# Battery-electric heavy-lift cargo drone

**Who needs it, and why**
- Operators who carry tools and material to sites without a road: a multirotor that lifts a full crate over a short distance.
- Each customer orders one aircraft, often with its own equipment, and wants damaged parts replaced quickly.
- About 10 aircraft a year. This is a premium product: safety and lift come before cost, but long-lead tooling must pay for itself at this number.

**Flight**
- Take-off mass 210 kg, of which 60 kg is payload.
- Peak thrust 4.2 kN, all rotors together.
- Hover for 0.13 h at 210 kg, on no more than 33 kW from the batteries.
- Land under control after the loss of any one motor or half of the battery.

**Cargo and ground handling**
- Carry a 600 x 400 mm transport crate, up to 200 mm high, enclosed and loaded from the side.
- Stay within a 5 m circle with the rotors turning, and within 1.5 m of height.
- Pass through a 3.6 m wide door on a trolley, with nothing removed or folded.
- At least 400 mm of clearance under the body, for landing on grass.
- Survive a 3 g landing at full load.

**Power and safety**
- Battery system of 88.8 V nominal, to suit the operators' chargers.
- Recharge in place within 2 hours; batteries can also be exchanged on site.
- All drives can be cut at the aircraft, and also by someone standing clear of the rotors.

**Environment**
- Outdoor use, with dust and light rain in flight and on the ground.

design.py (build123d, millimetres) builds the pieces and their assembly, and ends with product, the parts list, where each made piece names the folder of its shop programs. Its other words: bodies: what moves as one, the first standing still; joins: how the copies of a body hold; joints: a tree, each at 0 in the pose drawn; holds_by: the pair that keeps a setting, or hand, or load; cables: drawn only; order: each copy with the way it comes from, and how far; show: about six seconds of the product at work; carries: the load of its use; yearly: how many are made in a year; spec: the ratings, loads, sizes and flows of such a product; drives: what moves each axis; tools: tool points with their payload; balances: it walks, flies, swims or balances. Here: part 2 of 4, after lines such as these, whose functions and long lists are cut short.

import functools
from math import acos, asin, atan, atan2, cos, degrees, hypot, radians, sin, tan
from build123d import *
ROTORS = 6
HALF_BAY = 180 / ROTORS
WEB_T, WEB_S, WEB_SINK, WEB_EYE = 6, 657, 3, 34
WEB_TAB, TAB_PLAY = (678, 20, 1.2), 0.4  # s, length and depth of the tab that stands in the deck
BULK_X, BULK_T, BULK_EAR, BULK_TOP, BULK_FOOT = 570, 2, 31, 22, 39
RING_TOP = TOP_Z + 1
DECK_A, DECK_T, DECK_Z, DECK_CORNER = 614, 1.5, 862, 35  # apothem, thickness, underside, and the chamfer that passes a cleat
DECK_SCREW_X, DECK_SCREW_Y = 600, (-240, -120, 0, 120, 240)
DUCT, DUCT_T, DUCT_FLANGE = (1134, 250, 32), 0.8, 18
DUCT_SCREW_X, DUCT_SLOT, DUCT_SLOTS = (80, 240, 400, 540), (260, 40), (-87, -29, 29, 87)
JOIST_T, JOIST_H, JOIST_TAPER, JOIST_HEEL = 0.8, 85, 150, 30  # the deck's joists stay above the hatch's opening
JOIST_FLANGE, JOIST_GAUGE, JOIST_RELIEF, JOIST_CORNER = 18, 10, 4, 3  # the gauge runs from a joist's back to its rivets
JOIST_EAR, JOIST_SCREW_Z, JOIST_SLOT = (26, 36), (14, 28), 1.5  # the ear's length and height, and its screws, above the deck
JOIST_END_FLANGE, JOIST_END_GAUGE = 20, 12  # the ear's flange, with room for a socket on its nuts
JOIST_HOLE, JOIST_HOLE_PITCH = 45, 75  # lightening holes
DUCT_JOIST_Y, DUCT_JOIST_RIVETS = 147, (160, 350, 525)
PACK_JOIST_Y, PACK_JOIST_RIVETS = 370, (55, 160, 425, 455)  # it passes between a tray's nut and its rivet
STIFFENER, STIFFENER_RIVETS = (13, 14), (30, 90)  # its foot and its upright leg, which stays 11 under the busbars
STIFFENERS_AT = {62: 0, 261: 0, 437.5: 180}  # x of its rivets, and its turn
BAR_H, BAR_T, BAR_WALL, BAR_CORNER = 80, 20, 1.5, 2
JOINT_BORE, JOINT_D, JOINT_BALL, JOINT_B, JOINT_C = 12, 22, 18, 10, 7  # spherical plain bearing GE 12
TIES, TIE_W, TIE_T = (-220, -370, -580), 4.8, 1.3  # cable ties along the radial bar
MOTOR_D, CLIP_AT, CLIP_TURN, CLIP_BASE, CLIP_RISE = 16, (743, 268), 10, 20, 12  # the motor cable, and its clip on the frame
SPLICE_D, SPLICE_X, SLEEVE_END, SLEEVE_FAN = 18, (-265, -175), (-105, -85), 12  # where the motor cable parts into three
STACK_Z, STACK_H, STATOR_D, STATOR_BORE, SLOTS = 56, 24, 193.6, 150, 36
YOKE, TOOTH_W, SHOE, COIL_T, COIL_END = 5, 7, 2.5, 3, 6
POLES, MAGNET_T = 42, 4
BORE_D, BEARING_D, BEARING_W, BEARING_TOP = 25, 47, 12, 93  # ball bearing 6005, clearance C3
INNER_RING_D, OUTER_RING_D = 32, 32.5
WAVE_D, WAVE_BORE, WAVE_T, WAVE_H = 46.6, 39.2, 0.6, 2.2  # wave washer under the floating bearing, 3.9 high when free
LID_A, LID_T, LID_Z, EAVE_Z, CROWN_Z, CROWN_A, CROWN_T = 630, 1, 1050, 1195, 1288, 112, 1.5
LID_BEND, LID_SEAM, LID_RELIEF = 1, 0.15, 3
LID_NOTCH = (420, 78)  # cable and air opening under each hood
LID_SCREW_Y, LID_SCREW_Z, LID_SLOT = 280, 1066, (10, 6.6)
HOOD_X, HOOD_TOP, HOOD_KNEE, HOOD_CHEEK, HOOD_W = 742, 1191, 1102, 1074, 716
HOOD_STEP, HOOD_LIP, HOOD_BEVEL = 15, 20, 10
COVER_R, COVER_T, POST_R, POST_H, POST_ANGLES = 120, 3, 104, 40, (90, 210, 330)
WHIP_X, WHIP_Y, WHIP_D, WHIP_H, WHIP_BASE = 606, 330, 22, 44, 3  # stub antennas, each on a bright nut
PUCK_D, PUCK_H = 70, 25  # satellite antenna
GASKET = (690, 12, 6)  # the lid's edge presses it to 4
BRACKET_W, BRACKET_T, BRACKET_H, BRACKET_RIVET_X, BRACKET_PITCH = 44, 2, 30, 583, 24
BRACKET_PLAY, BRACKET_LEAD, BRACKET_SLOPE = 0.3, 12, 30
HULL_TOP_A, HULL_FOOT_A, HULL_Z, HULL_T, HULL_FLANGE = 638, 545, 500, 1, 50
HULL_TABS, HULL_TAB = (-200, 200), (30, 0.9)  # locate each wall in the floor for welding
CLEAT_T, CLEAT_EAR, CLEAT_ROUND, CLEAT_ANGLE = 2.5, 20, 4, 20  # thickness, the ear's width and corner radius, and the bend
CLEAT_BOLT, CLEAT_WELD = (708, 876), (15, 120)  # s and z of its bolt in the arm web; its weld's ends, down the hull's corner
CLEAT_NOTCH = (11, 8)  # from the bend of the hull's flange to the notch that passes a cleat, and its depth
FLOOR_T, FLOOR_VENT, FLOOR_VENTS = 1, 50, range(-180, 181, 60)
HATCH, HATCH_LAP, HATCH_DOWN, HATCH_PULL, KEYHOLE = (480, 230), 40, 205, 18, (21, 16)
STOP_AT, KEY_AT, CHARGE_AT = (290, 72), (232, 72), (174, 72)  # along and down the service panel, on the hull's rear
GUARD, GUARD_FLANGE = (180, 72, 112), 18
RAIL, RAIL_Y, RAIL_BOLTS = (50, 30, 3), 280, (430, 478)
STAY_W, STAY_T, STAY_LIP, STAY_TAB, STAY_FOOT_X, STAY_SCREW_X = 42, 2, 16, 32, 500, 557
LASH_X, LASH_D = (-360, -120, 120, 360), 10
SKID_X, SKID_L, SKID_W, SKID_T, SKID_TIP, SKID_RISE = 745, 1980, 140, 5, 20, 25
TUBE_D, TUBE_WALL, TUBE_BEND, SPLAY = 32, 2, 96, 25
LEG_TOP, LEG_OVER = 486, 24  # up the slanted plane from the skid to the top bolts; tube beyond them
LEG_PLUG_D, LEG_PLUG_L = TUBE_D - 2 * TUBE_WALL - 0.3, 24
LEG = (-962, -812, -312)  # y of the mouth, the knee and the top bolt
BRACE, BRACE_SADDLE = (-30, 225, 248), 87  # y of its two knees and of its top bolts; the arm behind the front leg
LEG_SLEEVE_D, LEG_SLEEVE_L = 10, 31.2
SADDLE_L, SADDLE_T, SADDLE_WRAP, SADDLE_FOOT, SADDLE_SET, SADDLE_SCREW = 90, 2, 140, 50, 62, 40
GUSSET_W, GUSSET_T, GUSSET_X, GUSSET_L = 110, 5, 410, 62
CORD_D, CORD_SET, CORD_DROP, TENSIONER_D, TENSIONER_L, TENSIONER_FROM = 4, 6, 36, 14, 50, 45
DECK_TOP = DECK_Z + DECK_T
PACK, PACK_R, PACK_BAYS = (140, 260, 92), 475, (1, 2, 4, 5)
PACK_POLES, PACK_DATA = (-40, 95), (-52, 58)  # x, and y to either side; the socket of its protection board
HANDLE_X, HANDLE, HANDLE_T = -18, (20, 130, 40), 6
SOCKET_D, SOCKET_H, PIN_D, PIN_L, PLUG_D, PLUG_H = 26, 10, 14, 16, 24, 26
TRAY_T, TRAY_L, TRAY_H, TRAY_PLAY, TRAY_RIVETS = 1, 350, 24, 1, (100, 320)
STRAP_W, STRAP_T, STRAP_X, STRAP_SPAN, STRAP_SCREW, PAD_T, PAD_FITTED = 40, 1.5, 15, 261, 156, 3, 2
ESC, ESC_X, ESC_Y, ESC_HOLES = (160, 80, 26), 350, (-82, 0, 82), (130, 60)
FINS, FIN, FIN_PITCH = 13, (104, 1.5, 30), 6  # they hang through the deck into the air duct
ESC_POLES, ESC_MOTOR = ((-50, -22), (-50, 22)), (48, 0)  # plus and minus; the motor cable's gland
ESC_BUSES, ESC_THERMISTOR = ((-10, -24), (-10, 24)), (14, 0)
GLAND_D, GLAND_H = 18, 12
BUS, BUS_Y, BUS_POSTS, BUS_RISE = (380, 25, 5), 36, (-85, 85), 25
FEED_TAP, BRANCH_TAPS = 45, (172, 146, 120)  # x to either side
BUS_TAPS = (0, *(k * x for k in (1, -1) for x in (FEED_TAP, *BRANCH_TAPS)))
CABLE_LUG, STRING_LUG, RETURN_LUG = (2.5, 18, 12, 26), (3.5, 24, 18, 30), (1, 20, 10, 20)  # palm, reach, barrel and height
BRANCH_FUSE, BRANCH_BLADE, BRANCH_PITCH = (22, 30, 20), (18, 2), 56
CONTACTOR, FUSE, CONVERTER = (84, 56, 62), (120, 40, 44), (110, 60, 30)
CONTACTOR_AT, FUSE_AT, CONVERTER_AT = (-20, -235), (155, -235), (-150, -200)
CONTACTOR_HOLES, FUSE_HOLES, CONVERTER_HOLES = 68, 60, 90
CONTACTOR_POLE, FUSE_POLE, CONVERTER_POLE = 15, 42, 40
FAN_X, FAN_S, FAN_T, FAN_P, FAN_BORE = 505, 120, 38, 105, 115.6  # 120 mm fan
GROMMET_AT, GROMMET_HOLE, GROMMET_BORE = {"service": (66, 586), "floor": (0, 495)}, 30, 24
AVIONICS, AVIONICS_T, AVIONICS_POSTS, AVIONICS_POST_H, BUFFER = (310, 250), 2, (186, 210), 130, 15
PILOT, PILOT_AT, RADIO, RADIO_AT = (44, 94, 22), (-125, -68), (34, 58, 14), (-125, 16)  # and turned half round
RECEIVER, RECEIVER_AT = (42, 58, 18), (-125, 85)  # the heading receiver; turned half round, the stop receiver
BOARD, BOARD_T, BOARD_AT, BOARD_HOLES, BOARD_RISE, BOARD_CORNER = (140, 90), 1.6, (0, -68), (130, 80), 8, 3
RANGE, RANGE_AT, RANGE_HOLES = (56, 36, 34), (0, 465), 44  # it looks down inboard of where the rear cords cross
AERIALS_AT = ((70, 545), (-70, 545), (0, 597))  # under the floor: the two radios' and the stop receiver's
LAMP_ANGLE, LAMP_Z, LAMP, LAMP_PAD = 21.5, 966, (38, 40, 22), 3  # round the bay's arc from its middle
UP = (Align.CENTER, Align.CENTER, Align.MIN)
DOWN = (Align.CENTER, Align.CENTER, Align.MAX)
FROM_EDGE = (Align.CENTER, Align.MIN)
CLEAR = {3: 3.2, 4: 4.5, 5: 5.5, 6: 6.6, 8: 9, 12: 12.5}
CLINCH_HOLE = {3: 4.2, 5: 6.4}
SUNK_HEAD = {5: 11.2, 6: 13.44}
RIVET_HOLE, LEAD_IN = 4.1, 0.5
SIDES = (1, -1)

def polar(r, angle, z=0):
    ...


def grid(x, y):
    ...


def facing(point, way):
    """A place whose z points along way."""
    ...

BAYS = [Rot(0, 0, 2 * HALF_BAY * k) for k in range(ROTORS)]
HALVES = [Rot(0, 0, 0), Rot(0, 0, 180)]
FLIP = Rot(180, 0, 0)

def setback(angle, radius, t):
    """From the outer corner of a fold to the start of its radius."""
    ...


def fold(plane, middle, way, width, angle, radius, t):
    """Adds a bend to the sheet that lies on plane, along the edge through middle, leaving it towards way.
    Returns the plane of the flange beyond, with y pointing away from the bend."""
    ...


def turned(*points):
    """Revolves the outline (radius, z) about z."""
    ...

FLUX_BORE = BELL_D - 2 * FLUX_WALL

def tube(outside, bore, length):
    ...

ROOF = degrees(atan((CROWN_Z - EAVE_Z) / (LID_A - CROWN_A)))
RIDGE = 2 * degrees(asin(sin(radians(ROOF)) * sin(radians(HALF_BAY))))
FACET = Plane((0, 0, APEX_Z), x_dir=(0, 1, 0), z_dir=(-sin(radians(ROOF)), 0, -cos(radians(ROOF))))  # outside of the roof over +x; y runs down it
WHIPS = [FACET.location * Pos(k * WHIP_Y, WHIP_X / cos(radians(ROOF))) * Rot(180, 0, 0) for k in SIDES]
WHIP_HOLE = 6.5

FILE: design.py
def lid_half(holes):
    """Three roof facets, each with its wall, folded from one sheet, and the walls' corners welded; holes: places and sizes."""
    t, r, slant = LID_T, LID_BEND, cos(radians(ROOF))
    spread = atan(tan(radians(HALF_BAY)) * slant)
    ridge, eave = setback(RIDGE, r, t), setback(90 - ROOF, r, t)
    top, foot = CROWN_A / slant, LID_A / slant - eave
    wall = (LID_A - t) * tan(radians(HALF_BAY)) - LID_SEAM
    neck = wall - LID_RELIEF

    def edge(y, k, gap=ridge):
        return Vector(k * (y * tan(spread) - gap / cos(spread)), y)

    with BuildPart() as lid:
        facets, middle = [FACET], (top + foot - 4) / 2
        for k in SIDES:
            fold(FACET, edge(middle, k), 90 - k * (90 + degrees(spread)), (foot - 4 - top) / cos(spread), RIDGE, r, t)
            facets.append(Plane(Rot(0, 0, k * 2 * HALF_BAY) * FACET.location))
        for facet in facets:
            with BuildSketch(facet):
                Polygon(edge(top, 1), edge(foot - 4, 1), (neck, foot - 3), (neck, foot), (-neck, foot), (-neck, foot - 3), edge(foot - 4, -1), edge(top, -1), align=None)
            extrude(amount=t)
            high = EAVE_Z - LID_Z - eave
            with BuildSketch(fold(facet, (0, foot), 90, 2 * neck, 90 - ROOF, r, t)):
                Polygon((neck, 0), (neck, 1), (wall, 2), (wall, high), (-wall, high), (-wall, 2), (-neck, 1), (-neck, 0), align=None)
                if facet is FACET:
                    with Locations((0, high)):
                        RectangleRounded(LID_NOTCH[0], 2 * LID_NOTCH[1], 15, mode=Mode.SUBTRACT)
                    with Locations(*[(k * LID_SCREW_Y, high + LID_Z - LID_SCREW_Z) for k in SIDES]):
                        SlotOverall(*LID_SLOT, mode=Mode.SUBTRACT)
            extrude(amount=t)
        for place, d in holes:
            with Locations(place):
                Cylinder(d / 2, 4 * t, mode=Mode.SUBTRACT)
    return lid.part


def make_right_lid_half():
    return lid_half([])


def make_left_lid_half():
    return lid_half([(place, WHIP_HOLE) for place in WHIPS])


POSTS = [polar(POST_R, a) for a in POST_ANGLES]


def make_crown():
    with BuildPart() as crown:
        with BuildSketch() as plate:
            RegularPolygon(CROWN_A + 4, ROTORS, major_radius=False, rotation=HALF_BAY)
            fillet(plate.vertices(), 4)
            Circle(CLEAR[12] / 2, mode=Mode.SUBTRACT)  # the satellite antenna's socket
            with Locations(*POSTS):
                Circle(CLEAR[5] / 2, mode=Mode.SUBTRACT)
        extrude(amount=CROWN_T)
    return crown.part


def make_antenna_cover():
    with BuildPart() as cover:
        with BuildSketch() as plate:
            RegularPolygon(COVER_R, ROTORS, rotation=HALF_BAY)
            fillet(plate.vertices(), 8)
            with Locations(*POSTS):
                Circle(CLEAR[5] / 2, mode=Mode.SUBTRACT)
        extrude(amount=COVER_T)
    return cover.part


HOOD_SLOPE = atan2(HOOD_TOP - HOOD_KNEE, HOOD_X - LID_A - HOOD_STEP)
HOOD_ROOF = Plane((LID_A + HOOD_STEP, 0, HOOD_TOP), x_dir=(0, 1, 0), z_dir=(-sin(HOOD_SLOPE), 0, -cos(HOOD_SLOPE)))


def make_hood():
    """Keeps rain off the cable opening in a side wall of the lid: a roof with a step and a drip lip, and a bevel to each cheek."""
    t, r, slope, length = LID_T, LID_BEND, degrees(HOOD_SLOPE), (HOOD_TOP - HOOD_KNEE) / sin(HOOD_SLOPE)
    step, lip, edge, relief = setback(slope, r, t), setback(90 - slope, r, t), setback(45, r, t), 2
    half, side, bevel = HOOD_W / 2 - HOOD_BEVEL - edge, length - 2 * relief, hypot(HOOD_BEVEL, HOOD_BEVEL) - 2 * edge
    with BuildPart() as hood:
        with BuildSketch(HOOD_ROOF), Locations((0, step)):
            Rectangle(2 * half, length - step - lip, align=FROM_EDGE)
        extrude(amount=t)
        for y, way, angle, flat in ((step, -90, slope, HOOD_STEP - step), (length - lip, 90, 90 - slope, HOOD_LIP - lip)):
            with BuildSketch(fold(HOOD_ROOF, (0, y), way, 2 * (half - relief), angle, r, t)):
                Rectangle(2 * (half - relief), flat, align=FROM_EDGE)
            extrude(amount=t)
        for k in SIDES:
            facet = fold(HOOD_ROOF, (k * half, length / 2), 90 - 90 * k, side, 45, r, t)
            with BuildSketch(facet):
                Rectangle(side, bevel, align=FROM_EDGE)
            extrude(amount=t)
            cheek = fold(facet, (0, bevel), 90, side, 45, r, t)
            corners = [cheek.to_local_coords(Vector(x, cheek.origin.Y, z)) for x, z in ((HOOD_X - HOOD_BEVEL, HOOD_CHEEK), (LID_A, HOOD_CHEEK), (LID_A, HOOD_TOP - HOOD_BEVEL))]
            with BuildSketch(cheek):
                ring = [(k * side / 2, 0), (-k * side / 2, 0), *[(c.X, c.Y) for c in corners]]
                Polygon(*ring[::-k], align=None)
            extrude(amount=t)
    return hood.part


BRACKET_X = LID_A - LID_T - BRACKET_PLAY


def make_lid_bracket():
    t = BRACKET_T  # its top slopes inward, to lead the lid down
    back, foot = setback(90, t, t), BRACKET_X - BULK_X - 3
    base = Plane((BRACKET_X - back, 0, RING_TOP), x_dir=(0, -1, 0))
    with BuildPart() as bracket:
        with BuildSketch(base):
            Rectangle(BRACKET_W, foot - back, align=(Align.CENTER, Align.MAX))
            with Locations(*[(k * BRACKET_PITCH / 2, BRACKET_RIVET_X - base.origin.X) for k in SIDES]):
                Circle(RIVET_HOLE / 2, mode=Mode.SUBTRACT)
        extrude(amount=t)
        post = fold(base, (0, 0), 90, BRACKET_W, 90, t, t)
        with BuildSketch(post):
            Rectangle(BRACKET_W, BRACKET_H - back, align=FROM_EDGE)
            with Locations((0, LID_SCREW_Z - RING_TOP - back)):
                Circle(CLINCH_HOLE[5] / 2, mode=Mode.SUBTRACT)
        extrude(amount=t)
        with BuildSketch(fold(post, (0, BRACKET_H - back), 90, BRACKET_W, BRACKET_SLOPE, t, t)) as lead:
            Rectangle(BRACKET_W, BRACKET_LEAD, align=FROM_EDGE)
            fillet(lead.vertices().group_by(Axis.Y)[-1], 5)
        extrude(amount=t)
    return bracket.part


def make_lid_gasket():
    """Keeps blown rain from under a plain wall; the lid is vented under its hoods, not sealed."""
    with BuildPart() as gasket:
        Box(GASKET[1], GASKET[0], GASKET[2], align=UP)
    return gasket.part


# ================================================================ hull
HULL_LEAN = degrees(atan((HULL_TOP_A - HULL_FOOT_A) / (DECK_Z - HULL_Z)))
HULL_FACE = Plane((HULL_TOP_A, 0, DECK_Z), x_dir=(0, 1, 0), z_dir=(-cos(radians(HULL_LEAN)), 0, sin(radians(HULL_LEAN))))  # outside; y runs down it
HATCH_SCREWS = [(i * (HATCH[0] + HATCH_LAP) / 2, HATCH_DOWN + k * (HATCH[1] / 2 - HATCH_LAP)) for i in SIDES for k in SIDES]
GUARD_RIVETS = [(KEY_AT[0] + x, KEY_AT[1] + y) for x, y in grid(GUARD[0] + GUARD_FLANGE, GUARD[1] - 24)]
PANEL_HOLE = 22.3  # 22 mm panel units


def hull_panel(hatch=False, holes=()):
    """holes: places and their size."""
    t, angle = HULL_T, 90 + HULL_LEAN
    back, length = setback(angle, t, t), (DECK_Z - HULL_Z - 0.05) / cos(radians(HULL_LEAN))

    def half(y):
        return (HULL_TOP_A - y * sin(radians(HULL_LEAN)) - t) * tan(radians(HALF_BAY)) - 0.03

    flange = half(back) - 1.2
    with BuildPart() as panel:
        with BuildSketch(HULL_FACE):
            Polygon((flange, back), (flange, back + 2), (half(back + 2), back + 2), (half(length), length), (-half(length), length), (-half(back + 2), back + 2), (-flange, back + 2), (-flange, back), align=None)
            with Locations(*[(x, length) for x in HULL_TABS]):
                Rectangle(HULL_TAB[0], 2 * HULL_TAB[1])
            if hatch:
                with Locations((0, HATCH_DOWN)):
                    RectangleRounded(*HATCH, 30, mode=Mode.SUBTRACT)
            for places, d in holes:
                with Locations(*places):
                    Circle(d / 2, mode=Mode.SUBTRACT)
        extrude(amount=t)
        with BuildSketch(fold(HULL_FACE, (0, back), -90, 2 * flange, angle, t, t)):
            wide, (start, deep) = HULL_FLANGE - back, CLEAT_NOTCH
            notch, narrow = (flange - y * tan(radians(HALF_BAY)) for y in (start, wide))
            Polygon((-flange, 0), (flange, 0), (narrow, wide), (deep - narrow, wide), (deep - notch, start), (-notch, start), align=None)
            with Locations(*[(y, HULL_TOP_A - back - DECK_SCREW_X) for y in DECK_SCREW_Y]):
                Circle(CLINCH_HOLE[5] / 2, mode=Mode.SUBTRACT)  # drilled from the deck's holes once the hull is welded
        extrude(amount=t)
    return panel.part


def make_hull_panel():
    return hull_panel()


def make_hatch_panel():
    return hull_panel(True, [(HATCH_SCREWS, CLINCH_HOLE[5])])


def make_service_panel():
    return hull_panel(False, [((STOP_AT, KEY_AT, CHARGE_AT), PANEL_HOLE), (GUARD_RIVETS, RIVET_HOLE)])


def make_cargo_hatch():
    """Hangs by keyholes on its screws, which are only eased; it lifts off by its lip."""
    t, wide, high, corner = HULL_T, HATCH[0] + 2 * HATCH_LAP, HATCH[1] + HATCH_LAP, 30
    with BuildPart() as hatch:
        with BuildSketch():
            with Locations((0, HATCH_DOWN)):
                RectangleRounded(wide, high, corner)
            with Locations(*HATCH_SCREWS):
                SlotCenterPoint((0, KEYHOLE[1] / 2), (0, 0), CLEAR[5], mode=Mode.SUBTRACT)
                with Locations((0, KEYHOLE[1])):
                    Circle(KEYHOLE[0] / 2, mode=Mode.SUBTRACT)
        extrude(amount=t)
        with BuildSketch(fold(Plane.XY, (0, HATCH_DOWN + high / 2), 90, wide - 2 * corner, -90, t, t)) as pull:
            Rectangle(wide - 2 * corner, HATCH_PULL, align=FROM_EDGE)
            fillet(pull.vertices().group_by(Axis.Y)[-1], 8)
        extrude(amount=t)
    return hatch.part


def make_switch_guard():
    """Keeps the cargo off the backs of stop button, key switch and charging socket; z from the wall."""
    t, (wide, high, deep) = HULL_T, GUARD
    back, half = Plane.XY.offset(deep), wide / 2 - 2 * t
    with BuildPart() as guard:
        with BuildSketch(back):
            Rectangle(2 * half, high)
        extrude(amount=t)
        for k in SIDES:
            side = fold(back, (k * half, 0), 90 - 90 * k, high, -90, t, t)
            with BuildSketch(side):
                Rectangle(high, deep - 3 * t, align=FROM_EDGE)
            extrude(amount=t)
            with BuildSketch(fold(side, (0, deep - 3 * t), 90, high, 90, t, t)):
                Rectangle(high, GUARD_FLANGE - 2 * t, align=FROM_EDGE)
            extrude(amount=t)
        with Locations(*[(x - KEY_AT[0], y - KEY_AT[1]) for x, y in GUARD_RIVETS]):
            Cylinder(RIVET_HOLE / 2, 4 * t, mode=Mode.SUBTRACT)
    return guard.part


RAIL_HOLES = [(i * x, k * RAIL_Y) for i in SIDES for k in SIDES for x in RAIL_BOLTS]


def make_hull_floor():
    with BuildPart() as floor:
        with BuildSketch() as plate:
            RegularPolygon(HULL_FOOT_A + 1, ROTORS, major_radius=False, rotation=HALF_BAY)
            fillet(plate.vertices(), 2)
            with PolarLocations(HULL_FOOT_A, ROTORS), Locations(*[(0, y) for y in HULL_TABS]):
                Rectangle(3 * HULL_T, HULL_TAB[0] + TAB_PLAY, mode=Mode.SUBTRACT)
            with Locations(*RAIL_HOLES):
                Circle(CLEAR[8] / 2, mode=Mode.SUBTRACT)
            with Locations(*AERIALS_AT):
                Circle(WHIP_HOLE / 2, mode=Mode.SUBTRACT)
            with Locations(*[(k * RAIL_BOLTS[0], y) for k in SIDES for y in FLOOR_VENTS]):
                Circle(FLOOR_VENT / 2, mode=Mode.SUBTRACT)  # cooling air
            with Locations(RANGE_AT):
                Circle(26 / 2, mode=Mode.SUBTRACT)  # the rangefinder looks through
                with GridLocations(RANGE_HOLES, 0, 2, 1):
                    Circle(CLEAR[4] / 2, mode=Mode.SUBTRACT)
        extrude(amount=-FLOOR_T)
    return floor.part


CORNER_S = (HULL_TOP_A - HULL_T / cos(radians(HULL_LEAN))) / cos(radians(HALF_BAY))  # the hull's inside corner, at its rim
CORNER_LEAN = atan(tan(radians(HULL_LEAN)) / cos(radians(HALF_BAY)))
CLEAT_FACE = Plane((CORNER_S, -WEB_T / 2, DECK_Z), x_dir=(-cos(CORNER_LEAN), 0, sin(CORNER_LEAN)), z_dir=(0, -1, 0))  # an arm web's side; y runs down the corner


def make_corner_cleat():
    """Hangs a corner of the hull from an arm web, so that the walls carry the cargo and keep the ring from twisting; in its arm's frame."""
    t, a, half, (top, foot) = CLEAT_T, radians(CLEAT_ANGLE), CLEAT_EAR / 2, CLEAT_WELD
    eye = CLEAT_FACE.to_local_coords(Vector(CLEAT_BOLT[0], -WEB_T / 2, CLEAT_BOLT[1]))
    vee, middle = tan(radians(HALF_BAY)) * cos(CORNER_LEAN), 1.5 * t
    lip = ((WEB_T + t) / 2 - middle * (1 - cos(a))) / sin(a) + t / 2 / vee  # its edge seats in the corner, on both walls
    bend = (lip + vee * t / 2) * cos(a) + middle * sin(a)
    with BuildPart() as cleat:
        with BuildSketch(CLEAT_FACE) as blade:
            ear = (eye.X - half, top), (eye.X - half, eye.Y - half), (eye.X + half, eye.Y - half), (eye.X + half, top)
            Polygon((bend, top), *ear, (bend + half, foot), (bend, foot), align=None)
            fillet(blade.vertices().filter_by(lambda corner: corner.X > bend + t and corner.Y < top + t), CLEAT_ROUND)
            with Locations((eye.X, eye.Y)):
                Circle(CLEAR[6] / 2, mode=Mode.SUBTRACT)  # drilled from the web's hole once the ring is screwed down
        extrude(amount=t)
        with BuildSketch(fold(CLEAT_FACE, (bend, (top + foot) / 2), 180, foot - top, -CLEAT_ANGLE, t, t)):
            Rectangle(foot - top, lip, align=FROM_EDGE)
        extrude(amount=t)
    return cleat.part


RAIL_END = HULL_FOOT_A - HULL_T / cos(radians(HULL_LEAN)) - 0.03


def make_payload_rail():
    w, h, t = RAIL  # carries the cargo, and takes the legs' push into the hull's walls
    with BuildPart() as rail:
        with BuildSketch(Plane.YZ):
            Rectangle(w, h, align=FROM_EDGE)
            with Locations((0, t)):
                Rectangle(w - 2 * t, h, align=FROM_EDGE, mode=Mode.SUBTRACT)
        extrude(amount=HULL_TOP_A, both=True)
        for k in SIDES:
            split(bisect_by=Plane((k * RAIL_END, 0, 0), z_dir=(-k * cos(radians(HULL_LEAN)), 0, sin(radians(HULL_LEAN)))))
        with Locations(*[(k * x, 0) for k in SIDES for x in RAIL_BOLTS]):
            Hole(CLEAR[8] / 2)
        with Locations(*[facing((x, 0, h / 2 + 1), (0, 1, 0)) for x in LASH_X]):
            Hole(LASH_D / 2)  # for lashing hooks
    return rail.part


STAY_Z, STAY_TOP_X = HULL_Z + RAIL[2], BULK_X + BULK_T + STAY_T
STAY_LEAN = atan2(STAY_TOP_X - STAY_FOOT_X, DECK_Z - STAY_Z)
STAY_FACE = Plane((STAY_TOP_X, 0, DECK_Z), x_dir=(0, 1, 0), z_dir=(-cos(STAY_LEAN), 0, sin(STAY_LEAN)))  # outside; y runs down it


def make_hull_stay():
    """A channel from a leg gusset's bolts to the deck right under a bulkhead: landing and cargo loads pass by the hull's flange."""
    t, length, lean = STAY_T, (DECK_Z - STAY_Z) / cos(STAY_LEAN), degrees(STAY_LEAN)
    head, foot, half, relief = setback(90 + lean, t, t), setback(90 - lean, t, t), STAY_W / 2 - 2 * t, 8
    with BuildPart() as stay:
        with BuildSketch(STAY_FACE):
            with Locations((0, head)):
                Rectangle(STAY_TAB, length - head - foot, align=FROM_EDGE)
            with Locations((0, length / 2)):
                Rectangle(2 * half, length - 2 * relief)
        extrude(amount=t)
        for y, way, angle, xs, d in ((head, -90, 90 + lean, [STAY_SCREW_X], CLINCH_HOLE[5]), (length - foot, 90, 90 - lean, RAIL_BOLTS, CLEAR[8])):
            tab = fold(STAY_FACE, (0, y), way, STAY_TAB, angle, t, t)
            with BuildSketch(tab) as outline:
                Rectangle(STAY_TAB, tab.origin.X - xs[0] + 12, align=FROM_EDGE)
                fillet(outline.vertices().group_by(Axis.Y)[-1], 6)
                with Locations(*[(0, tab.origin.X - x) for x in xs]):
                    Circle(d / 2, mode=Mode.SUBTRACT)
            extrude(amount=t)
        for k in SIDES:
            with BuildSketch(fold(STAY_FACE, (k * half, length / 2), 90 - 90 * k, length - 2 * relief, 90, t, t)):
                Rectangle(length - 2 * relief, t, align=FROM_EDGE)
                corners = [(-k * (end * length / 2 + deep * tan(STAY_LEAN)), deep - 2 * t) for end, deep in ((k, 3 * t), (-k, 3 * t), (-k, STAY_LIP), (k, STAY_LIP))]
                Polygon(*corners, align=None)  # its ends bear on deck and rail
            extrude(amount=t)
    return stay.part


# ================================================================ landing gear
AXIS_Z = SKID_T + TUBE_D / 2
# the slanted plane of the right legs: x along the skid, y up the legs, z outward
TRUSS = Plane((SKID_X, 0, AXIS_Z), x_dir=(0, 1, 0), z_dir=(cos(radians(SPLAY)), 0, sin(radians(SPLAY))))


def strut_top(knee, top):
    """A top bolt, and the way of the tube from its knee through it."""
    bolt = Vector(top, LEG_TOP)
    return bolt, (bolt - Vector(knee, 0)).normalized()


def strut_end(knee, top):
    bolt, way = strut_top(knee, top)
    return bolt + way * LEG_OVER


# centre lines in the plane of the legs; the brace is a U from the skid's middle to both gussets, which stiffens the gear in pitch either way
BRACE_ARMS = ((BRACE[0], -BRACE[2]), (BRACE[1], BRACE[2]))
LEG_PATH = (Vector(LEG[0], 0), Vector(LEG[1], 0), strut_end(*LEG[1:]))
BRACE_PATH = (strut_end(*BRACE_ARMS[0]), Vector(BRACE[0], 0), Vector(BRACE[1], 0), strut_end(*BRACE_ARMS[1]))
SADDLES = (LEG[0] + SADDLE_SET, BRACE_SADDLE, -LEG[0] - SADDLE_SET)


def upright(lean):
    """The vertical, as a strut sees it that leans this way."""
    return Vector(0, cos(radians(SPLAY)), lean * sin(radians(SPLAY)))


def cord_eyes(lean):
    """Where a cord's loop passes through a leg, behind its saddle and under its gusset; z points inward, x along the tube."""
    bolt, way = strut_top(*LEG[1:])
    return [Plane((SADDLES[0] + SADDLE_L / 2 + CORD_SET, 0), x_dir=(1, 0, 0), z_dir=upright(lean).cross(Vector(lean, 0, 0))), Plane(bolt - way * CORD_DROP, x_dir=way, z_dir=(0, 0, -lean))]


def leg_holes(lean):
    """Middle, direction and size of each hole."""
    return [(Vector(SADDLES[0], 0), upright(lean), CLEAR[6]), (Vector(LEG[2], LEG_TOP), Vector(0, 0, 1), CLEAR[8]), *[(eye.origin, eye.z_dir, LEG_SLEEVE_D) for eye in cord_eyes(lean)]]


def brace_holes(lean):
    return [(Vector(BRACE_SADDLE, 0), upright(lean), LEG_SLEEVE_D), *[(Vector(top, LEG_TOP), Vector(0, 0, 1), CLEAR[8]) for _, top in BRACE_ARMS]]


def strut(path, holes):
    with BuildPart() as bent:
        with BuildLine():
            FilletPolyline(*path, radius=TUBE_BEND)
        with BuildSketch(Plane(path[0], z_dir=path[1] - path[0])):
            Circle(TUBE_D / 2)
            Circle(TUBE_D / 2 - TUBE_WALL, mode=Mode.SUBTRACT)
        sweep()
        for middle, way, d in holes:
            with Locations(facing(middle, way)):
                Cylinder(d / 2, 2 * TUBE_D, mode=Mode.SUBTRACT)
    return bent.part


def make_right_leg():
    return strut(LEG_PATH, leg_holes(1))


def make_left_leg():
    return strut(LEG_PATH, leg_holes(-1))


def make_right_brace():
    return strut(BRACE_PATH, brace_holes(1))


def make_left_brace():
    return strut(BRACE_PATH, brace_holes(-1))


THIMBLE_R, THIMBLE_MOUTH = LEG_SLEEVE_D / 2 - 0.03, 0.8
LEG_SLEEVE_OUTSIDE = ((THIMBLE_R - 0.3, 0), (THIMBLE_R, 0.3), (THIMBLE_R, LEG_SLEEVE_L - 0.3), (THIMBLE_R - 0.3, LEG_SLEEVE_L))


def make_leg_sleeve():
    """Bonded across a tube: a thimble for a cord, and the spacer on the brace's foot bolt."""
    bore, c = CLEAR[6] / 2, THIMBLE_MOUTH
    with BuildPart() as thimble:
        turned((bore, c), (bore + c, 0), *LEG_SLEEVE_OUTSIDE, (bore + c, LEG_SLEEVE_L), (bore, LEG_SLEEVE_L - c))
    return thimble.part


def make_leg_plug():
    """Fills a strut where a bolt passes, so that the nut can't crush the tube."""
    with BuildPart() as plug:
        Cylinder(LEG_PLUG_D / 2, LEG_PLUG_L)
        chamfer(plug.edges().filter_by(GeomType.CIRCLE), 2 * LEAD_IN)
        with Locations(Plane.YZ):
            Hole(CLEAR[8] / 2)
    return plug.part


def top_plug(knee, top):
    """z points out of the tube, x along the bolt."""
    bolt, way = strut_top(knee, top)
    return Plane(bolt, x_dir=(0, 0, 1), z_dir=way).location


def foot_plug(lean):
    return Plane((SADDLES[0], 0), x_dir=upright(lean), z_dir=(-1, 0, 0)).location


def make_skid():
    t = SKID_T
    flat = SKID_L - 2 * SKID_TIP - 4
    with BuildPart() as skid:
        with BuildSketch():
            Rectangle(SKID_W, flat)
        extrude(amount=t)
        for k in SIDES:
            with BuildSketch(fold(Plane.XY, (0, k * flat / 2), 90 * k, SKID_W, SKID_RISE, 1.6 * t, t)):
                Rectangle(SKID_W, SKID_TIP, align=FROM_EDGE)
            extrude(amount=t)
        for d, across_skid in ((6, (0,)), (5, (-SADDLE_SCREW, SADDLE_SCREW))):
            with Locations(*[Pos(x, y) * Rot(180, 0, 0) for x in across_skid for y in SADDLES]):
                CounterSinkHole(CLEAR[d] / 2, SUNK_HEAD[d] / 2, 2 * t, 90)
    return skid.part


def make_saddle():
    """An omega clamp over a strut's foot; z from the top of the skid."""
    t, r, a = SADDLE_T, TUBE_D / 2, radians(SADDLE_WRAP / 2)
    knee = r / sin(a) + r / tan(a)  # where the inner face of a flank meets the skid
    corner = setback(SADDLE_WRAP / 2, t, t)
    flank = (r + r * cos(a)) / sin(a) - corner
    sheet = Plane((knee + corner, 0, 0), x_dir=(0, 1, 0))
    with BuildPart() as saddle:
        foot = SADDLE_FOOT - knee - corner
        with BuildSketch(sheet):
            Rectangle(SADDLE_L, foot, align=(Align.CENTER, Align.MAX))
        extrude(amount=t)
        for angle, radius, length in ((SADDLE_WRAP / 2, t, flank), (-SADDLE_WRAP, r, flank), (SADDLE_WRAP / 2, t, foot)):
            sheet = fold(sheet, (0, 0), 90, SADDLE_L, angle, radius, t)
            with BuildSketch(sheet):
                Rectangle(SADDLE_L, length, align=FROM_EDGE)
            extrude(amount=t)
            sheet = Plane(sheet.location * Pos(0, length))
        with Locations(*[(k * SADDLE_SCREW, 0) for k in SIDES]):
            Cylinder(CLEAR[5] / 2, 3 * t, mode=Mode.SUBTRACT)
        Hole(CLEAR[6] / 2)
    return saddle.part


GUSSET_FACE = TRUSS.offset(-TUBE_D / 2)  # the tubes lie against it
GUSSET_TOP = HULL_Z - FLOOR_T
GUSSET_KNEE = (GUSSET_TOP - GUSSET_FACE.origin.Z) / cos(radians(SPLAY))


def make_leg_gusset():
    """Joins a corner of the hull to its struts."""
    t, r, angle = GUSSET_T, 1.6 * GUSSET_T, 90 - SPLAY
    back = setback(angle, r, t)
    knee = GUSSET_FACE.from_local_coords((0, GUSSET_KNEE)).X
    top = Plane((knee - back, 0, GUSSET_TOP), x_dir=(0, 1, 0), z_dir=(0, 0, -1))
    with BuildPart() as gusset:
        with BuildSketch(top) as foot:
            Rectangle(GUSSET_W, knee - back - GUSSET_X, align=(Align.CENTER, Align.MAX))
            fillet(foot.vertices().group_by(Axis.Y)[0], 20)
            with Locations(*[(0, x - top.origin.X) for x in RAIL_BOLTS]):
                Circle(CLEAR[8] / 2, mode=Mode.SUBTRACT)
        extrude(amount=t)
        with BuildSketch(fold(top, (0, 0), 90, GUSSET_W, angle, r, t)) as ear:
            Rectangle(GUSSET_W, GUSSET_L, align=FROM_EDGE)
            fillet(ear.vertices().group_by(Axis.Y)[-1], 12)
            with Locations(*[(k * (-LEG[2] - RAIL_Y), GUSSET_KNEE - LEG_TOP - back) for k in SIDES]):
                Circle(CLEAR[8] / 2, mode=Mode.SUBTRACT)
        extrude(amount=t)
    return gusset.part


DECK = Pos(0, 0, DECK_TOP)
TRAYS = [BAYS[k] * Pos(PACK_R, 0, DECK_TOP) for k in PACK_BAYS]
ESCS = [half * Pos(ESC_X, y, DECK_TOP) for half in HALVES for y in ESC_Y]

CONTACTORS, FUSES, CONVERTERS, FANS = ([half * Pos(*spot, DECK_TOP) for half in HALVES] for spot in (CONTACTOR_AT, FUSE_AT, CONVERTER_AT, (FAN_X, 0)))
INSULATORS = [Pos(x, -k * BUS_Y, DECK_TOP) for k in SIDES for x in BUS_POSTS]
BRANCH_X = [k * x for k in SIDES for x in BRANCH_TAPS]
FUSE_POSTS = [Pos(x, -BUS_Y - BRANCH_PITCH, DECK_TOP) for x in BRANCH_X]
GROMMETS = [Pos(*spot, DECK_TOP) for spot in GROMMET_AT.values()]
DUCT_HOLES = [spot for x in DUCT_SCREW_X for spot in grid(2 * x, DUCT[1] + DUCT_FLANGE + 2)]
DUCT_FEET = [Pos(x, y, DECK_TOP) for x, y in DUCT_HOLES]
STAYS = [half * Pos(0, k * RAIL_Y) for half in HALVES for k in SIDES]
STAY_HEADS = [stay * Pos(STAY_SCREW_X, 0, DECK_TOP) for stay in STAYS]
AVIONICS_FEET = [Pos(x, y, DECK_TOP) for x, y in grid(*AVIONICS_POSTS)]
UNIT_FEET = [
    *[esc * Pos(x, y) for esc in ESCS for x, y in grid(*ESC_HOLES)],
    *[unit * Pos(k * pitch / 2, 0) for units, pitch in ((CONTACTORS, CONTACTOR_HOLES), (FUSES, FUSE_HOLES), (CONVERTERS, CONVERTER_HOLES)) for unit in units for k in SIDES],
    *AVIONICS_FEET,
]
FAN_FEET = [fan * Pos(x, y) for fan in FANS for x, y in grid(FAN_P, FAN_P)]
TRAY_FEET = [tray * Pos(x, y) for tray in TRAYS for x, y in grid(*TRAY_RIVETS)]
STRAP_FEET = [tray * Pos(STRAP_X, k * STRAP_SCREW) for tray in TRAYS for k in SIDES]
DECK_FEET = [bay * Pos(DECK_SCREW_X, y, DECK_TOP) for bay in BAYS for y in DECK_SCREW_Y]
# from a joist's middle along its back to the bulkhead, and the angle at which it meets it
DUCT_JOIST, PACK_JOIST = (BULK_X, 90), ((BULK_X - PACK_JOIST_Y * cos(radians(HALF_BAY))) / sin(radians(HALF_BAY)), HALF_BAY)
DUCT_JOISTS, PACK_JOISTS = ([half * Pos(0, y, DECK_Z) for half in HALVES] for y in (DUCT_JOIST_Y, -PACK_JOIST_Y))
JOIST_FEET = [joist * Pos(k * x, JOIST_GAUGE, DECK_T) for joists, xs in ((DUCT_JOISTS, DUCT_JOIST_RIVETS), (PACK_JOISTS, PACK_JOIST_RIVETS)) for joist in joists for x in xs for k in SIDES]
STIFFENERS = [half * Pos(x, 0, DECK_TOP) * Rot(0, 0, turn) for half in HALVES for x, turn in STIFFENERS_AT.items()]
STIFFENER_END_Y = DUCT_JOIST_Y + JOIST_GAUGE
STIFFENER_FEET, STIFFENER_ENDS = ([stiffener * Pos(0, k * y) for stiffener in STIFFENERS for y in ys for k in SIDES] for ys in (STIFFENER_RIVETS, [STIFFENER_END_Y]))


def joist_slots(reach, angle):
    """The two angled slots that pass and locate a joist's ears."""
    corner = Vector(reach - JOIST_T / 2 * tan(radians(angle) / 2), JOIST_T / 2)
    with BuildSketch() as slots:
        for leg in (polar(JOIST_EAR[0], 180), polar(JOIST_END_FLANGE, angle)):
            SlotCenterPoint(corner + leg / 2, corner, JOIST_SLOT)
        mirror(about=Plane.YZ)
    return slots.sketch


def make_deck():
    """Every opening is closed by a tray, a controller, a fan, a grommet or a joist's ear, so the cooling air has one way."""
    rounds = ((UNIT_FEET, CLEAR[4]), (DECK_FEET + STAY_HEADS, CLEAR[5]), (INSULATORS, CLEAR[6]), (FUSE_POSTS, CLEAR[8]), (FAN_FEET, 5.8), (STRAP_FEET, 12),
              (TRAY_FEET + JOIST_FEET + STIFFENER_FEET + STIFFENER_ENDS, RIVET_HOLE), (DUCT_FEET, CLINCH_HOLE[5]), (GROMMETS, GROMMET_HOLE), (FANS, FAN_BORE))
    ears = ((DUCT_JOISTS, joist_slots(*DUCT_JOIST)), (PACK_JOISTS, joist_slots(*PACK_JOIST)))
    with BuildPart() as deck:
        with BuildSketch() as plate:
            RegularPolygon(DECK_A, ROTORS, major_radius=False, rotation=HALF_BAY)
            chamfer(plate.vertices(), DECK_CORNER)
            for feet, d in rounds:
                with Locations(*[DECK.inverse() * foot for foot in feet]):
                    Circle(d / 2, mode=Mode.SUBTRACT)
            with Locations(*[DECK.inverse() * tray for tray in TRAYS]):
                RectangleRounded(PACK[0] - 40, PACK[1] - 20, 20, mode=Mode.SUBTRACT)
            with Locations(*[DECK.inverse() * esc for esc in ESCS]):
                RectangleRounded(FIN[0] + 4, (FINS - 1) * FIN_PITCH + FIN[1] + 2, 2, mode=Mode.SUBTRACT)
            with PolarLocations(WEB_TAB[0], ROTORS, HALF_BAY):
                Rectangle(WEB_TAB[1] + TAB_PLAY, WEB_T + TAB_PLAY, mode=Mode.SUBTRACT)
            for joists, slots in ears:
                with Locations(*[Pos(0, 0, -DECK_Z) * joist for joist in joists]):
                    add(slots, mode=Mode.SUBTRACT)
        extrude(amount=-DECK_T)
    return deck.part


JOIST_BACK = Plane((0, 0, 0), x_dir=(1, 0, 0), z_dir=(0, 1, 0))  # y runs down it from the deck's underside


def deck_joist(reach, angle, rivets):
    """A channel under the deck. At each end its web rises through the deck as an ear, whose flange is screwed to a bulkhead."""
    t, top, lip = JOIST_T, -DECK_T - JOIST_EAR[1], setback(90, JOIST_T, JOIST_T)
    back = setback(angle, t, t)
    end, ear, knee, middle = reach - back, reach - JOIST_EAR[0], reach - JOIST_TAPER, (top + JOIST_HEEL) / 2
    with BuildPart() as joist:
        with BuildSketch(JOIST_BACK) as web:
            half = [(ear, lip), (ear, top), (end, top), (end, JOIST_HEEL), (knee, JOIST_H - lip)]
            Polygon(*half, *((-x, y) for x, y in half[::-1]), align=None)
            fillet(web.vertices().group_by(Axis.Y)[0].sort_by(Axis.X)[1:3], JOIST_CORNER)
            with Locations(*[(k * (ear - JOIST_RELIEF / 2), lip) for k in SIDES]):
                Circle(JOIST_RELIEF / 2, mode=Mode.SUBTRACT)
            with Locations((0, JOIST_H / 2)), GridLocations(JOIST_HOLE_PITCH, 0, int(2 * knee / JOIST_HOLE_PITCH) + 1, 1):
                Circle(JOIST_HOLE / 2, mode=Mode.SUBTRACT)
        extrude(amount=t)
        for k in SIDES:
            with BuildSketch(fold(JOIST_BACK, (k * end, middle), 90 - 90 * k, JOIST_HEEL - top, angle, t, t)) as flange:
                Rectangle(JOIST_HEEL - top, JOIST_END_FLANGE - back, align=FROM_EDGE)
                fillet(flange.vertices().group_by(Axis.Y)[-1], JOIST_CORNER)
                with Locations(*[(k * (middle + DECK_T + z), JOIST_END_GAUGE - back) for z in JOIST_SCREW_Z]):
                    Circle(CLEAR[4] / 2, mode=Mode.SUBTRACT)
            extrude(amount=t)
        for y, way, length in ((lip, -90, 2 * (ear - JOIST_RELIEF)), (JOIST_H - lip, 90, 2 * knee)):
            with BuildSketch(fold(JOIST_BACK, (0, y), way, length, 90, t, t)) as flange:
                Rectangle(length, JOIST_FLANGE - lip, align=FROM_EDGE)
                fillet(flange.vertices().group_by(Axis.Y)[-1], JOIST_CORNER)
            extrude(amount=t)
        with Locations(*[(k * x, JOIST_GAUGE) for x in rivets for k in SIDES]):
            Hole(RIVET_HOLE / 2, t)
    return joist.part


def make_duct_joist():
    return deck_joist(*DUCT_JOIST, (*DUCT_JOIST_RIVETS, *STIFFENERS_AT))  # beside the duct: it carries controllers, busbars and avionics


def make_pack_joist():
    return deck_joist(*PACK_JOIST, PACK_JOIST_RIVETS)  # under two packs


def make_deck_stiffener():
    """An angle on the deck that bridges the duct from joist to joist, out of the cooling air's way."""
    t, (wide, high), length = JOIST_T, STIFFENER, 2 * (DUCT_JOIST_Y + JOIST_FLANGE)
    lip = setback(90, t, t)
    with BuildPart() as stiffener:
        with BuildSketch() as foot:
            with Locations((-lip / 2, 0)):
                Rectangle(wide - lip, length)
            fillet(foot.vertices().group_by(Axis.X)[0], JOIST_CORNER)
            with Locations(*[(0, k * y) for y in (*STIFFENER_RIVETS, STIFFENER_END_Y) for k in SIDES]):
                Circle(RIVET_HOLE / 2, mode=Mode.SUBTRACT)
        extrude(amount=t)
        with BuildSketch(fold(Plane.XY, (wide / 2 - lip, 0), 0, length, 90, t, t)) as leg:
            Rectangle(length, high - lip, align=FROM_EDGE)
            fillet(leg.vertices().group_by(Axis.Y)[-1], JOIST_CORNER)
        extrude(amount=t)
    return stiffener.part


def make_air_duct():
    """A pan under the deck: air from the hull enters its middle, and the fans draw it through the controllers' fins; z from its floor."""
    t, (long, wide, deep) = DUCT_T, DUCT
    relief = 4
    with BuildPart() as duct:
        with BuildSketch():
            Rectangle(long - 2 * relief, wide - 4 * t)
            Rectangle(long - 4 * t, wide - 2 * relief)
            with Locations(*[(0, y) for y in DUCT_SLOTS]):
                SlotOverall(*DUCT_SLOT, mode=Mode.SUBTRACT)
        extrude(amount=t)
        for k in SIDES:
            with BuildSketch(fold(Plane.XY, (k * (long / 2 - 2 * t), 0), 90 - 90 * k, wide - 2 * relief, 90, t, t)):
                Rectangle(wide - 2 * relief, deep - 2 * t - 0.2, align=FROM_EDGE)
            extrude(amount=t)
            side = fold(Plane.XY, (0, k * (wide / 2 - 2 * t)), 90 * k, long - 2 * relief, 90, t, t)
            with BuildSketch(side):
                Rectangle(long - 2 * relief, deep - 4 * t, align=FROM_EDGE)
            extrude(amount=t)
            with BuildSketch(fold(side, (0, deep - 4 * t), 90, long - 2 * relief, -90, t, t)):
                Rectangle(long - 2 * relief, DUCT_FLANGE, align=FROM_EDGE)
            extrude(amount=t)
        with Locations(*DUCT_HOLES):
            Hole(CLEAR[5] / 2)
    return duct.part


def make_pack_tray():
    t = TRAY_T
    half = PACK[0] / 2 + TRAY_PLAY - t
    with BuildPart() as tray:
        with BuildSketch():
            Rectangle(2 * half, TRAY_L)
            with Locations(*grid(*TRAY_RIVETS)):
                Circle(RIVET_HOLE / 2, mode=Mode.SUBTRACT)
            with Locations(*[(STRAP_X, k * STRAP_SCREW) for k in SIDES]):
                Circle(CLINCH_HOLE[5] / 2, mode=Mode.SUBTRACT)
        extrude(amount=t)
        for k in SIDES:
            with BuildSketch(fold(Plane.XY, (k * half, 0), 90 - 90 * k, TRAY_L, 90, t, t)) as cheek:
                Rectangle(TRAY_L, TRAY_H - 2 * t, align=FROM_EDGE)
                fillet(cheek.vertices().group_by(Axis.Y)[-1], 8)
            extrude(amount=t)
    return tray.part


def make_pack_clamp():
    """A hat over the pack; z from the tray's floor."""
    t, high = STRAP_T, PACK[2] + PAD_FITTED
    crown, half = Plane.XY.offset(high), STRAP_SPAN / 2 - t
    foot = TRAY_L / 2 - 5 - (half + 3 * t)
    with BuildPart() as clamp:
        with BuildSketch(crown):
            Rectangle(STRAP_W, 2 * half)
        extrude(amount=t)
        for k in SIDES:
            side = fold(crown, (0, k * half), 90 * k, STRAP_W, -90, t, t)
            with BuildSketch(side):
                Rectangle(STRAP_W, high - 3 * t, align=FROM_EDGE)
            extrude(amount=t)
            with BuildSketch(fold(side, (0, high - 3 * t), 90, STRAP_W, 90, t, t)) as toe:
                Rectangle(STRAP_W, foot, align=FROM_EDGE)
                fillet(toe.vertices().group_by(Axis.Y)[-1], 8)
                with Locations((0, STRAP_SCREW - half - 3 * t)):
                    Circle(CLEAR[5] / 2, mode=Mode.SUBTRACT)
            extrude(amount=t)
    return clamp.part


def make_pack_pad():
    with BuildPart() as pad:
        Box(STRAP_W - 4, PACK[1] - 30, PAD_T, align=DOWN)
    return pad.part


def make_busbar():
    with BuildPart() as busbar:
        with BuildSketch():
            RectangleRounded(BUS[0], BUS[1], 5)
            for xs, d in ((BUS_TAPS, CLEAR[8]), (BUS_POSTS, CLEAR[6])):
                with Locations(*[(x, 0) for x in xs]):
                    Circle(d / 2, mode=Mode.SUBTRACT)
        extrude(amount=BUS[2])
    return busbar.part


def make_avionics_tray():
    with BuildPart() as tray:
        with BuildSketch():
            RectangleRounded(*AVIONICS, 20)
            with Locations(*grid(*AVIONICS_POSTS)):
                Circle(CLEAR[4] / 2, mode=Mode.SUBTRACT)
            with Locations(*[half * Pos(*BOARD_AT) for half in HALVES]):
                RectangleRounded(BOARD[0] - 26, BOARD[1] - 10, 12, mode=Mode.SUBTRACT)
                with Locations(*grid(*BOARD_HOLES)):
                    Circle(CLINCH_HOLE[3] / 2, mode=Mode.SUBTRACT)
        extrude(amount=AVIONICS_T)
    return tray.part


def make_hub_board():
    with BuildPart() as board:
        with BuildSketch():
            RectangleRounded(*BOARD, BOARD_CORNER)
            with Locations(*grid(*BOARD_HOLES)):
                Circle(CLEAR[3] / 2, mode=Mode.SUBTRACT)
        extrude(amount=BOARD_T)
    return board.part


def make_lamp_pad():
    with BuildPart() as pad:  # takes up the curve of the shell
        with BuildSketch():
            RectangleRounded(LAMP[0] - 2, LAMP[1] - 2, 3)
        extrude(amount=LAMP_PAD)
    return pad.part


# ================================================================ bought: motor parts and bearings
def make_stator_core():
    yoke, shoe = STATOR_BORE / 2 + YOKE, STATOR_D / 2 - SHOE
    with BuildPart() as core:
        with BuildSketch(Plane.XY.offset(STACK_Z)):
            Circle(STATOR_D / 2)
            Circle(shoe, mode=Mode.SUBTRACT)
            with PolarLocations(STATOR_D / 2, SLOTS, 180 / SLOTS):
                Rectangle(4 * SHOE, 3, mode=Mode.SUBTRACT)  # slot openings
            Circle(yoke)
            Circle(STATOR_BORE / 2, mode=Mode.SUBTRACT)
            with PolarLocations((yoke + shoe) / 2, SLOTS):
                Rectangle(shoe - yoke + 1, TOOTH_W)
        extrude(amount=STACK_H)
    return core.part


def make_winding():
    inner, outer = STATOR_BORE / 2 + YOKE + 1, STATOR_D / 2 - SHOE - 1
    with BuildPart() as coil:
        with BuildSketch(Plane.YZ.offset(inner)):
            with Locations((0, STACK_Z + STACK_H / 2)):
                RectangleRounded(TOOTH_W + 2 * COIL_T, STACK_H + 2 * COIL_END, COIL_T)
                Rectangle(TOOTH_W, STACK_H, mode=Mode.SUBTRACT)
        extrude(amount=outer - inner)
    with BuildPart() as winding:
        low = STACK_Z - COIL_END - 0.5
        turned((inner + 0.5, low), (outer - 2, low), (outer - 2, low + 3), (inner + 0.5, low + 3))  # links between the coils
        with PolarLocations(0, SLOTS):
            add(coil.part)
    return winding.part


def make_magnet_ring():
    r = FLUX_BORE / 2 - 0.05
    with BuildPart() as ring:
        with BuildSketch(Plane.XY.offset(STACK_Z)):
            Circle(r)
            Circle(FLUX_BORE / 2 - MAGNET_T, mode=Mode.SUBTRACT)
            with PolarLocations(r - MAGNET_T, POLES):
                Rectangle(2 * MAGNET_T - 2, 2.5, mode=Mode.SUBTRACT)  # between the magnets
        extrude(amount=STACK_H)
    return ring.part


def make_bearing_inner_ring():
    return tube(INNER_RING_D, BORE_D, BEARING_W)


def make_bearing_outer_ring():
    return tube(BEARING_D, OUTER_RING_D, BEARING_W)


def make_wave_washer():
    wave = (WAVE_H - WAVE_T) / 2
    rims = [Edge.make_spline([polar(d / 2, a, wave + wave * cos(radians(3 * a))) for a in range(0, 360, 10)], periodic=True) for d in (WAVE_BORE, WAVE_D)]
    with BuildPart() as spring:
        extrude(Face.make_surface_from_curves(*rims), amount=WAVE_T, dir=(0, 0, 1))
    return spring.part


def make_root_bearing():
    """Ball and race, about their centre."""
    with BuildPart() as joint:
        Sphere(JOINT_BALL / 2)
        Box(JOINT_D, JOINT_D, JOINT_B, mode=Mode.INTERSECT)
        Cylinder(JOINT_D / 2, JOINT_C)
        Hole(JOINT_BORE / 2)
    return joint.part


# ================================================================ bought: power and signal units unless they are outside
def case(size, corner, feet=()):
    """A housing that stands on z = 0, with M4 threads underneath."""
    with BuildPart() as body:
        with BuildSketch():
            RectangleRounded(size[0], size[1], corner)
        extrude(amount=size[2])
        chamfer(body.edges().group_by(Axis.Z)[-1], corner / 3)
        for x, y in feet:
            with Locations((x, y)):
                Cylinder(4 / 2, 9, align=UP, mode=Mode.SUBTRACT)
    return body.part


def pair(pitch):
    return [(k * pitch / 2, 0) for k in SIDES]


def make_battery_pack():
    body = case(PACK, 6)
    with BuildPart() as pack:
        add(body)
        with Locations(*[(PACK_POLES[0], k * PACK_POLES[1], PACK[2] + SOCKET_H) for k in SIDES]):
            Cylinder(SOCKET_D / 2, SOCKET_H, align=DOWN)
            Cylinder(PIN_D / 2, PIN_L + 2, align=DOWN, mode=Mode.SUBTRACT)
        with Locations((*PACK_DATA, PACK[2])):
            Cylinder(GLAND_D / 4 + 1, GLAND_H, align=UP)
        with BuildSketch(Plane((HANDLE_X, 0, PACK[2]), x_dir=(0, 1, 0), z_dir=(1, 0, 0))):
            RectangleRounded(HANDLE[1], 2 * HANDLE[2], 3 * HANDLE_T)
            RectangleRounded(HANDLE[1] - 2 * HANDLE_T, 2 * (HANDLE[2] - HANDLE_T), 2 * HANDLE_T, mode=Mode.SUBTRACT)
        extrude(amount=HANDLE[0] / 2, both=True)
    return pack.part


def make_pack_plug():
    with BuildPart() as plug:
        turned((0, -PIN_L), (PIN_D / 2 - 1, -PIN_L), (PIN_D / 2, 1 - PIN_L), (PIN_D / 2, 0), (PLUG_D / 2, 0), (PLUG_D / 2, PLUG_H - 10), (PLUG_D / 2 - 3, PLUG_H), (0, PLUG_H))
    return plug.part


def make_motor_controller():
    body = case(ESC, 4, grid(*ESC_HOLES))
    with BuildPart() as esc:
        add(body)
        with GridLocations(0, FIN_PITCH, 1, FINS):
            Box(*FIN, align=DOWN)
        for spots, d in ((ESC_POLES, GLAND_D), ([ESC_MOTOR], GLAND_D + 6), ([*ESC_BUSES, ESC_THERMISTOR], GLAND_D / 2 + 2)):
            with Locations(*[(x, y, ESC[2]) for x, y in spots]):
                Cylinder(d / 2, GLAND_H, align=UP)
    return esc.part


def make_contactor():
    foot = case((*CONTACTOR[:2], 12), 12, pair(CONTACTOR_HOLES))
    with BuildPart() as contactor:
        add(foot)
        Cylinder(CONTACTOR[1] / 2 - 1, CONTACTOR[2], align=UP)
        with Locations(*[(k * CONTACTOR_POLE, 0, CONTACTOR[2]) for k in SIDES]):
            Cylinder(GLAND_D / 2 + 2, GLAND_H, align=UP)  # shrouded terminals
    return contactor.part


def unit_with_poles(size, holes, pole, d):
    body = case(size, 4, pair(holes))
    with BuildPart() as unit:
        add(body)
        with Locations(*[(k * pole, 0, size[2]) for k in SIDES]):
            Cylinder(d / 2, GLAND_H, align=UP)
    return unit.part


def make_fuse():
    return unit_with_poles(FUSE, FUSE_HOLES, FUSE_POLE, GLAND_D + 4)


def make_converter():
    return unit_with_poles(CONVERTER, CONVERTER_HOLES, CONVERTER_POLE, GLAND_D)


def terminal_lug(palm, reach, barrel, high):
    """Its bolt at the origin, its barrel towards +y."""
    with BuildPart() as lug:
        with BuildSketch():
            SlotCenterPoint((0, reach / 2), (0, 0), barrel + 4)
        extrude(amount=palm)
        with Locations((0, reach)):
            Cylinder(barrel / 2, high, align=UP)
        Hole(8.4 / 2)
    return lug.part


def make_cable_lug():
    return terminal_lug(*CABLE_LUG)


def make_string_lug():
    return terminal_lug(*STRING_LUG)


def make_return_lug():
    return terminal_lug(*RETURN_LUG)


def make_branch_fuse():
    """One bolt at the origin, the other towards +y."""
    with BuildPart() as fuse:
        with Locations((0, BRANCH_PITCH / 2, BRANCH_BLADE[1] / 2)):
            Box(BRANCH_BLADE[0], BRANCH_PITCH + BRANCH_BLADE[0], BRANCH_BLADE[1])
            Box(*BRANCH_FUSE)
        with Locations((0, 0), (0, BRANCH_PITCH)):
            Hole(CLEAR[8] / 2)
    return fuse.part


def make_grommet():
    """Quick-fit pattern: a wide flange above the deck, and below it a tapered bead that is pushed through the hole."""
    hole, bore, flange, flange_t, bead, lead_in = GROMMET_HOLE / 2, GROMMET_BORE / 2, 3.5, 2.2, 1, 3
    with BuildPart() as grommet:
        turned((bore, flange_t), (hole + flange, flange_t), (hole + flange, 0), (hole, 0), (hole, -DECK_T), (hole + bead, -DECK_T),
               (hole - bead, -DECK_T - lead_in), (bore, -DECK_T - lead_in))
    return grommet.part


def standoff(af, length, d):
    with BuildPart() as post:
        with BuildSketch():
            RegularPolygon(af / 2, 6, major_radius=False)
        extrude(amount=length)
        with Locations((0, 0, length), FLIP):
            Cylinder(d / 2, min(12, length / 2 - 2), align=DOWN, mode=Mode.SUBTRACT)
    return post.part


def make_insulator():
    return standoff(22, BUS_RISE, 6)


def make_fuse_post():
    return standoff(22, BUS_RISE + BUS[2], 8)


def make_avionics_post():
    return standoff(8, AVIONICS_POST_H, 4)


def make_cover_post():
    return standoff(8, POST_H, 5)


BUFFER_PLATE, BUFFER_BUSH, BUFFER_THREAD, BUFFER_STUD = 1.5, 6.2, 4, 10


def make_buffer_foot():
    with BuildPart() as foot:
        Cylinder(BUFFER / 2 - 0.3, BUFFER_PLATE, align=UP)
        shank(4, BUFFER_STUD)
    return foot.part


def make_buffer_rubber():
    with BuildPart() as rubber:
        with Locations((0, 0, BUFFER / 2)):
            Cylinder(BUFFER / 2, BUFFER - 2 * BUFFER_PLATE)
        with Locations((0, 0, BUFFER)):
            Cylinder(BUFFER_BUSH / 2, BUFFER_THREAD + 1, align=DOWN, mode=Mode.SUBTRACT)
    return rubber.part


def make_buffer_head():
    with BuildPart() as head:
        with Locations((0, 0, BUFFER)):
            Cylinder(BUFFER / 2 - 0.3, BUFFER_PLATE, align=DOWN)
            Cylinder(BUFFER_BUSH / 2, BUFFER_THREAD + 1, align=DOWN)
            Cylinder(4 / 2, BUFFER_THREAD, align=DOWN, mode=Mode.SUBTRACT)
    return head.part


def make_flight_controller():
    body = case(PILOT, 3)
    with BuildPart() as pilot:
        add(body)
        Box(38, 38, PILOT[2] + 12, align=UP)  # the damped sensor block
    return pilot.part


def make_radio():
    return case(RADIO, 3)


def make_receiver():
    return case(RECEIVER, 3)


def make_rangefinder():
    body = case(RANGE, 4, pair(RANGE_HOLES))
    with BuildPart() as finder:
        add(body)
        Cylinder(22 / 2, 2, align=UP, mode=Mode.SUBTRACT)  # window
    return finder.part


STUB_L = 14  # threaded stud under an antenna


def make_satellite_antenna():
    with BuildPart() as puck:
        Cylinder(PUCK_D / 2, PUCK_H, align=UP)
        fillet(puck.edges().group_by(Axis.Z)[-1], 12)
        shank(12, STUB_L)
    return puck.part


def make_stub_antenna():
    with BuildPart() as whip:
        Cylinder(WHIP_D / 2, WHIP_H, align=UP)
        fillet(whip.edges().group_by(Axis.Z)[-1], 2)
        shank(6, STUB_L)
    return whip.part


def make_lamp():
    """x across, y up, z out of the shell."""
    with BuildPart() as lamp:
        with BuildSketch(Plane.XZ):
            with BuildLine():
                FilletPolyline((-LAMP[0] / 2, 0), (-LAMP[0] / 2, LAMP[2]), (LAMP[0] / 2, LAMP[2]), (LAMP[0] / 2, 0), radius=14)
                Line((-LAMP[0] / 2, 0), (LAMP[0] / 2, 0))
            make_face()
        extrude(amount=LAMP[1] / 2, both=True)
        fillet(lamp.edges().filter_by(lambda e: abs(e.center().Y) > LAMP[1] / 4 and e.center().Z > 1), 4)
    return lamp.part


CABLE_Z = -BAR_H / 2 - SPLICE_D / 2  # the motor cable under a radial bar
SLEEVES = [Vector(SLEEVE_END[0], k * SLEEVE_FAN, SLEEVE_END[1]) for k in (-1, 0, 1)]
SLEEVE_ROOT = Vector(SPLICE_X[1] - 8, 0, CABLE_Z)


def make_cable_splice():
    with BuildPart() as splice:
        with Locations(facing((SPLICE_X[0], 0, CABLE_Z), (1, 0, 0))):
            Cylinder(SPLICE_D / 2, SPLICE_X[1] - SPLICE_X[0], align=UP)
        for end in SLEEVES:
            with Locations(facing(end, SLEEVE_ROOT - end)):
                Cylinder(SPLICE_D / 4 + 0.1 * abs(end.Y) / SLEEVE_FAN, (SLEEVE_ROOT - end).length, align=UP)
    return splice.part


def make_cable_clip():
    with BuildPart() as clip:
        Box(CLIP_BASE, CLIP_BASE, CLIP_RISE - MOTOR_D / 2 - 0.5, align=UP)
        with BuildSketch(Plane.XZ), Locations((0, CLIP_RISE)):
            Circle(MOTOR_D / 2 + TIE_T)
            Circle(MOTOR_D / 2, mode=Mode.SUBTRACT)
        extrude(amount=TIE_W / 2, both=True)
    return clip.part


def make_cord_tensioner():
    with BuildPart() as lock:
        turned((CORD_D / 2, 0), (TENSIONER_D / 2, 0), (TENSIONER_D / 2, TENSIONER_L / 2), (CORD_D, TENSIONER_L), (CORD_D / 2, TENSIONER_L))
    return lock.part


def make_cable_tie():
    top, foot = BAR_H / 2, CABLE_Z - SPLICE_D / 2
    with BuildSketch() as loop:
        with BuildLine():
            right, left = (Vector(0, CABLE_Z) + polar(SPLICE_D / 2, a) for a in (-25, 205))
            Polyline(right, (BAR_T / 2 + 1.4, -top - 3), (BAR_T / 2, top), (-BAR_T / 2, top), (-BAR_T / 2 - 1.4, -top - 3), left)
            ThreePointArc(left, (0, foot), right)
        make_face()
        fillet(loop.vertices().group_by(Axis.Y)[-1], BAR_CORNER)
    with BuildPart() as tie:
        with BuildSketch(Plane.YZ):
            add(loop.sketch)
            offset(amount=TIE_T)
            add(loop.sketch, mode=Mode.SUBTRACT)
        extrude(amount=TIE_W / 2, both=True)
        with Locations((0, 0, top + TIE_T / 2)):
            Box(8, 8, 5, align=UP)
    return tie.part


FAN_FLANGE, FAN_HUB, FAN_BLADES, FAN_CHORD, FAN_ARM, FAN_WIRE, FAN_TAIL, FAN_GAP = 5, 54, 5, 44, 4.5, 1.6, 12, 8


def make_fan_frame():
    with BuildPart() as frame:
        with BuildSketch(Plane.XY, Plane.XY.offset(FAN_T - FAN_FLANGE)):
            RectangleRounded(FAN_S, FAN_S, 6)
        extrude(amount=FAN_FLANGE)
        Cylinder(FAN_S / 2 - 0.2, FAN_T, align=UP)
        Hole(FAN_BORE / 2)
        Cylinder(FAN_HUB / 2, FAN_ARM, align=UP)
        with PolarLocations(0, 2, angular_range=180):
            Box(FAN_BORE + 2, 3 * FAN_WIRE, FAN_ARM, align=UP)
        with Locations(*grid(FAN_P, FAN_P)):
            Hole(4.3 / 2)
        with Locations((0, -FAN_HUB / 2 - FAN_S / 2)):
            Box(2 * FAN_WIRE + 0.1, FAN_S, FAN_WIRE + 0.1, align=UP, mode=Mode.SUBTRACT)  # the leads' channel
    return frame.part
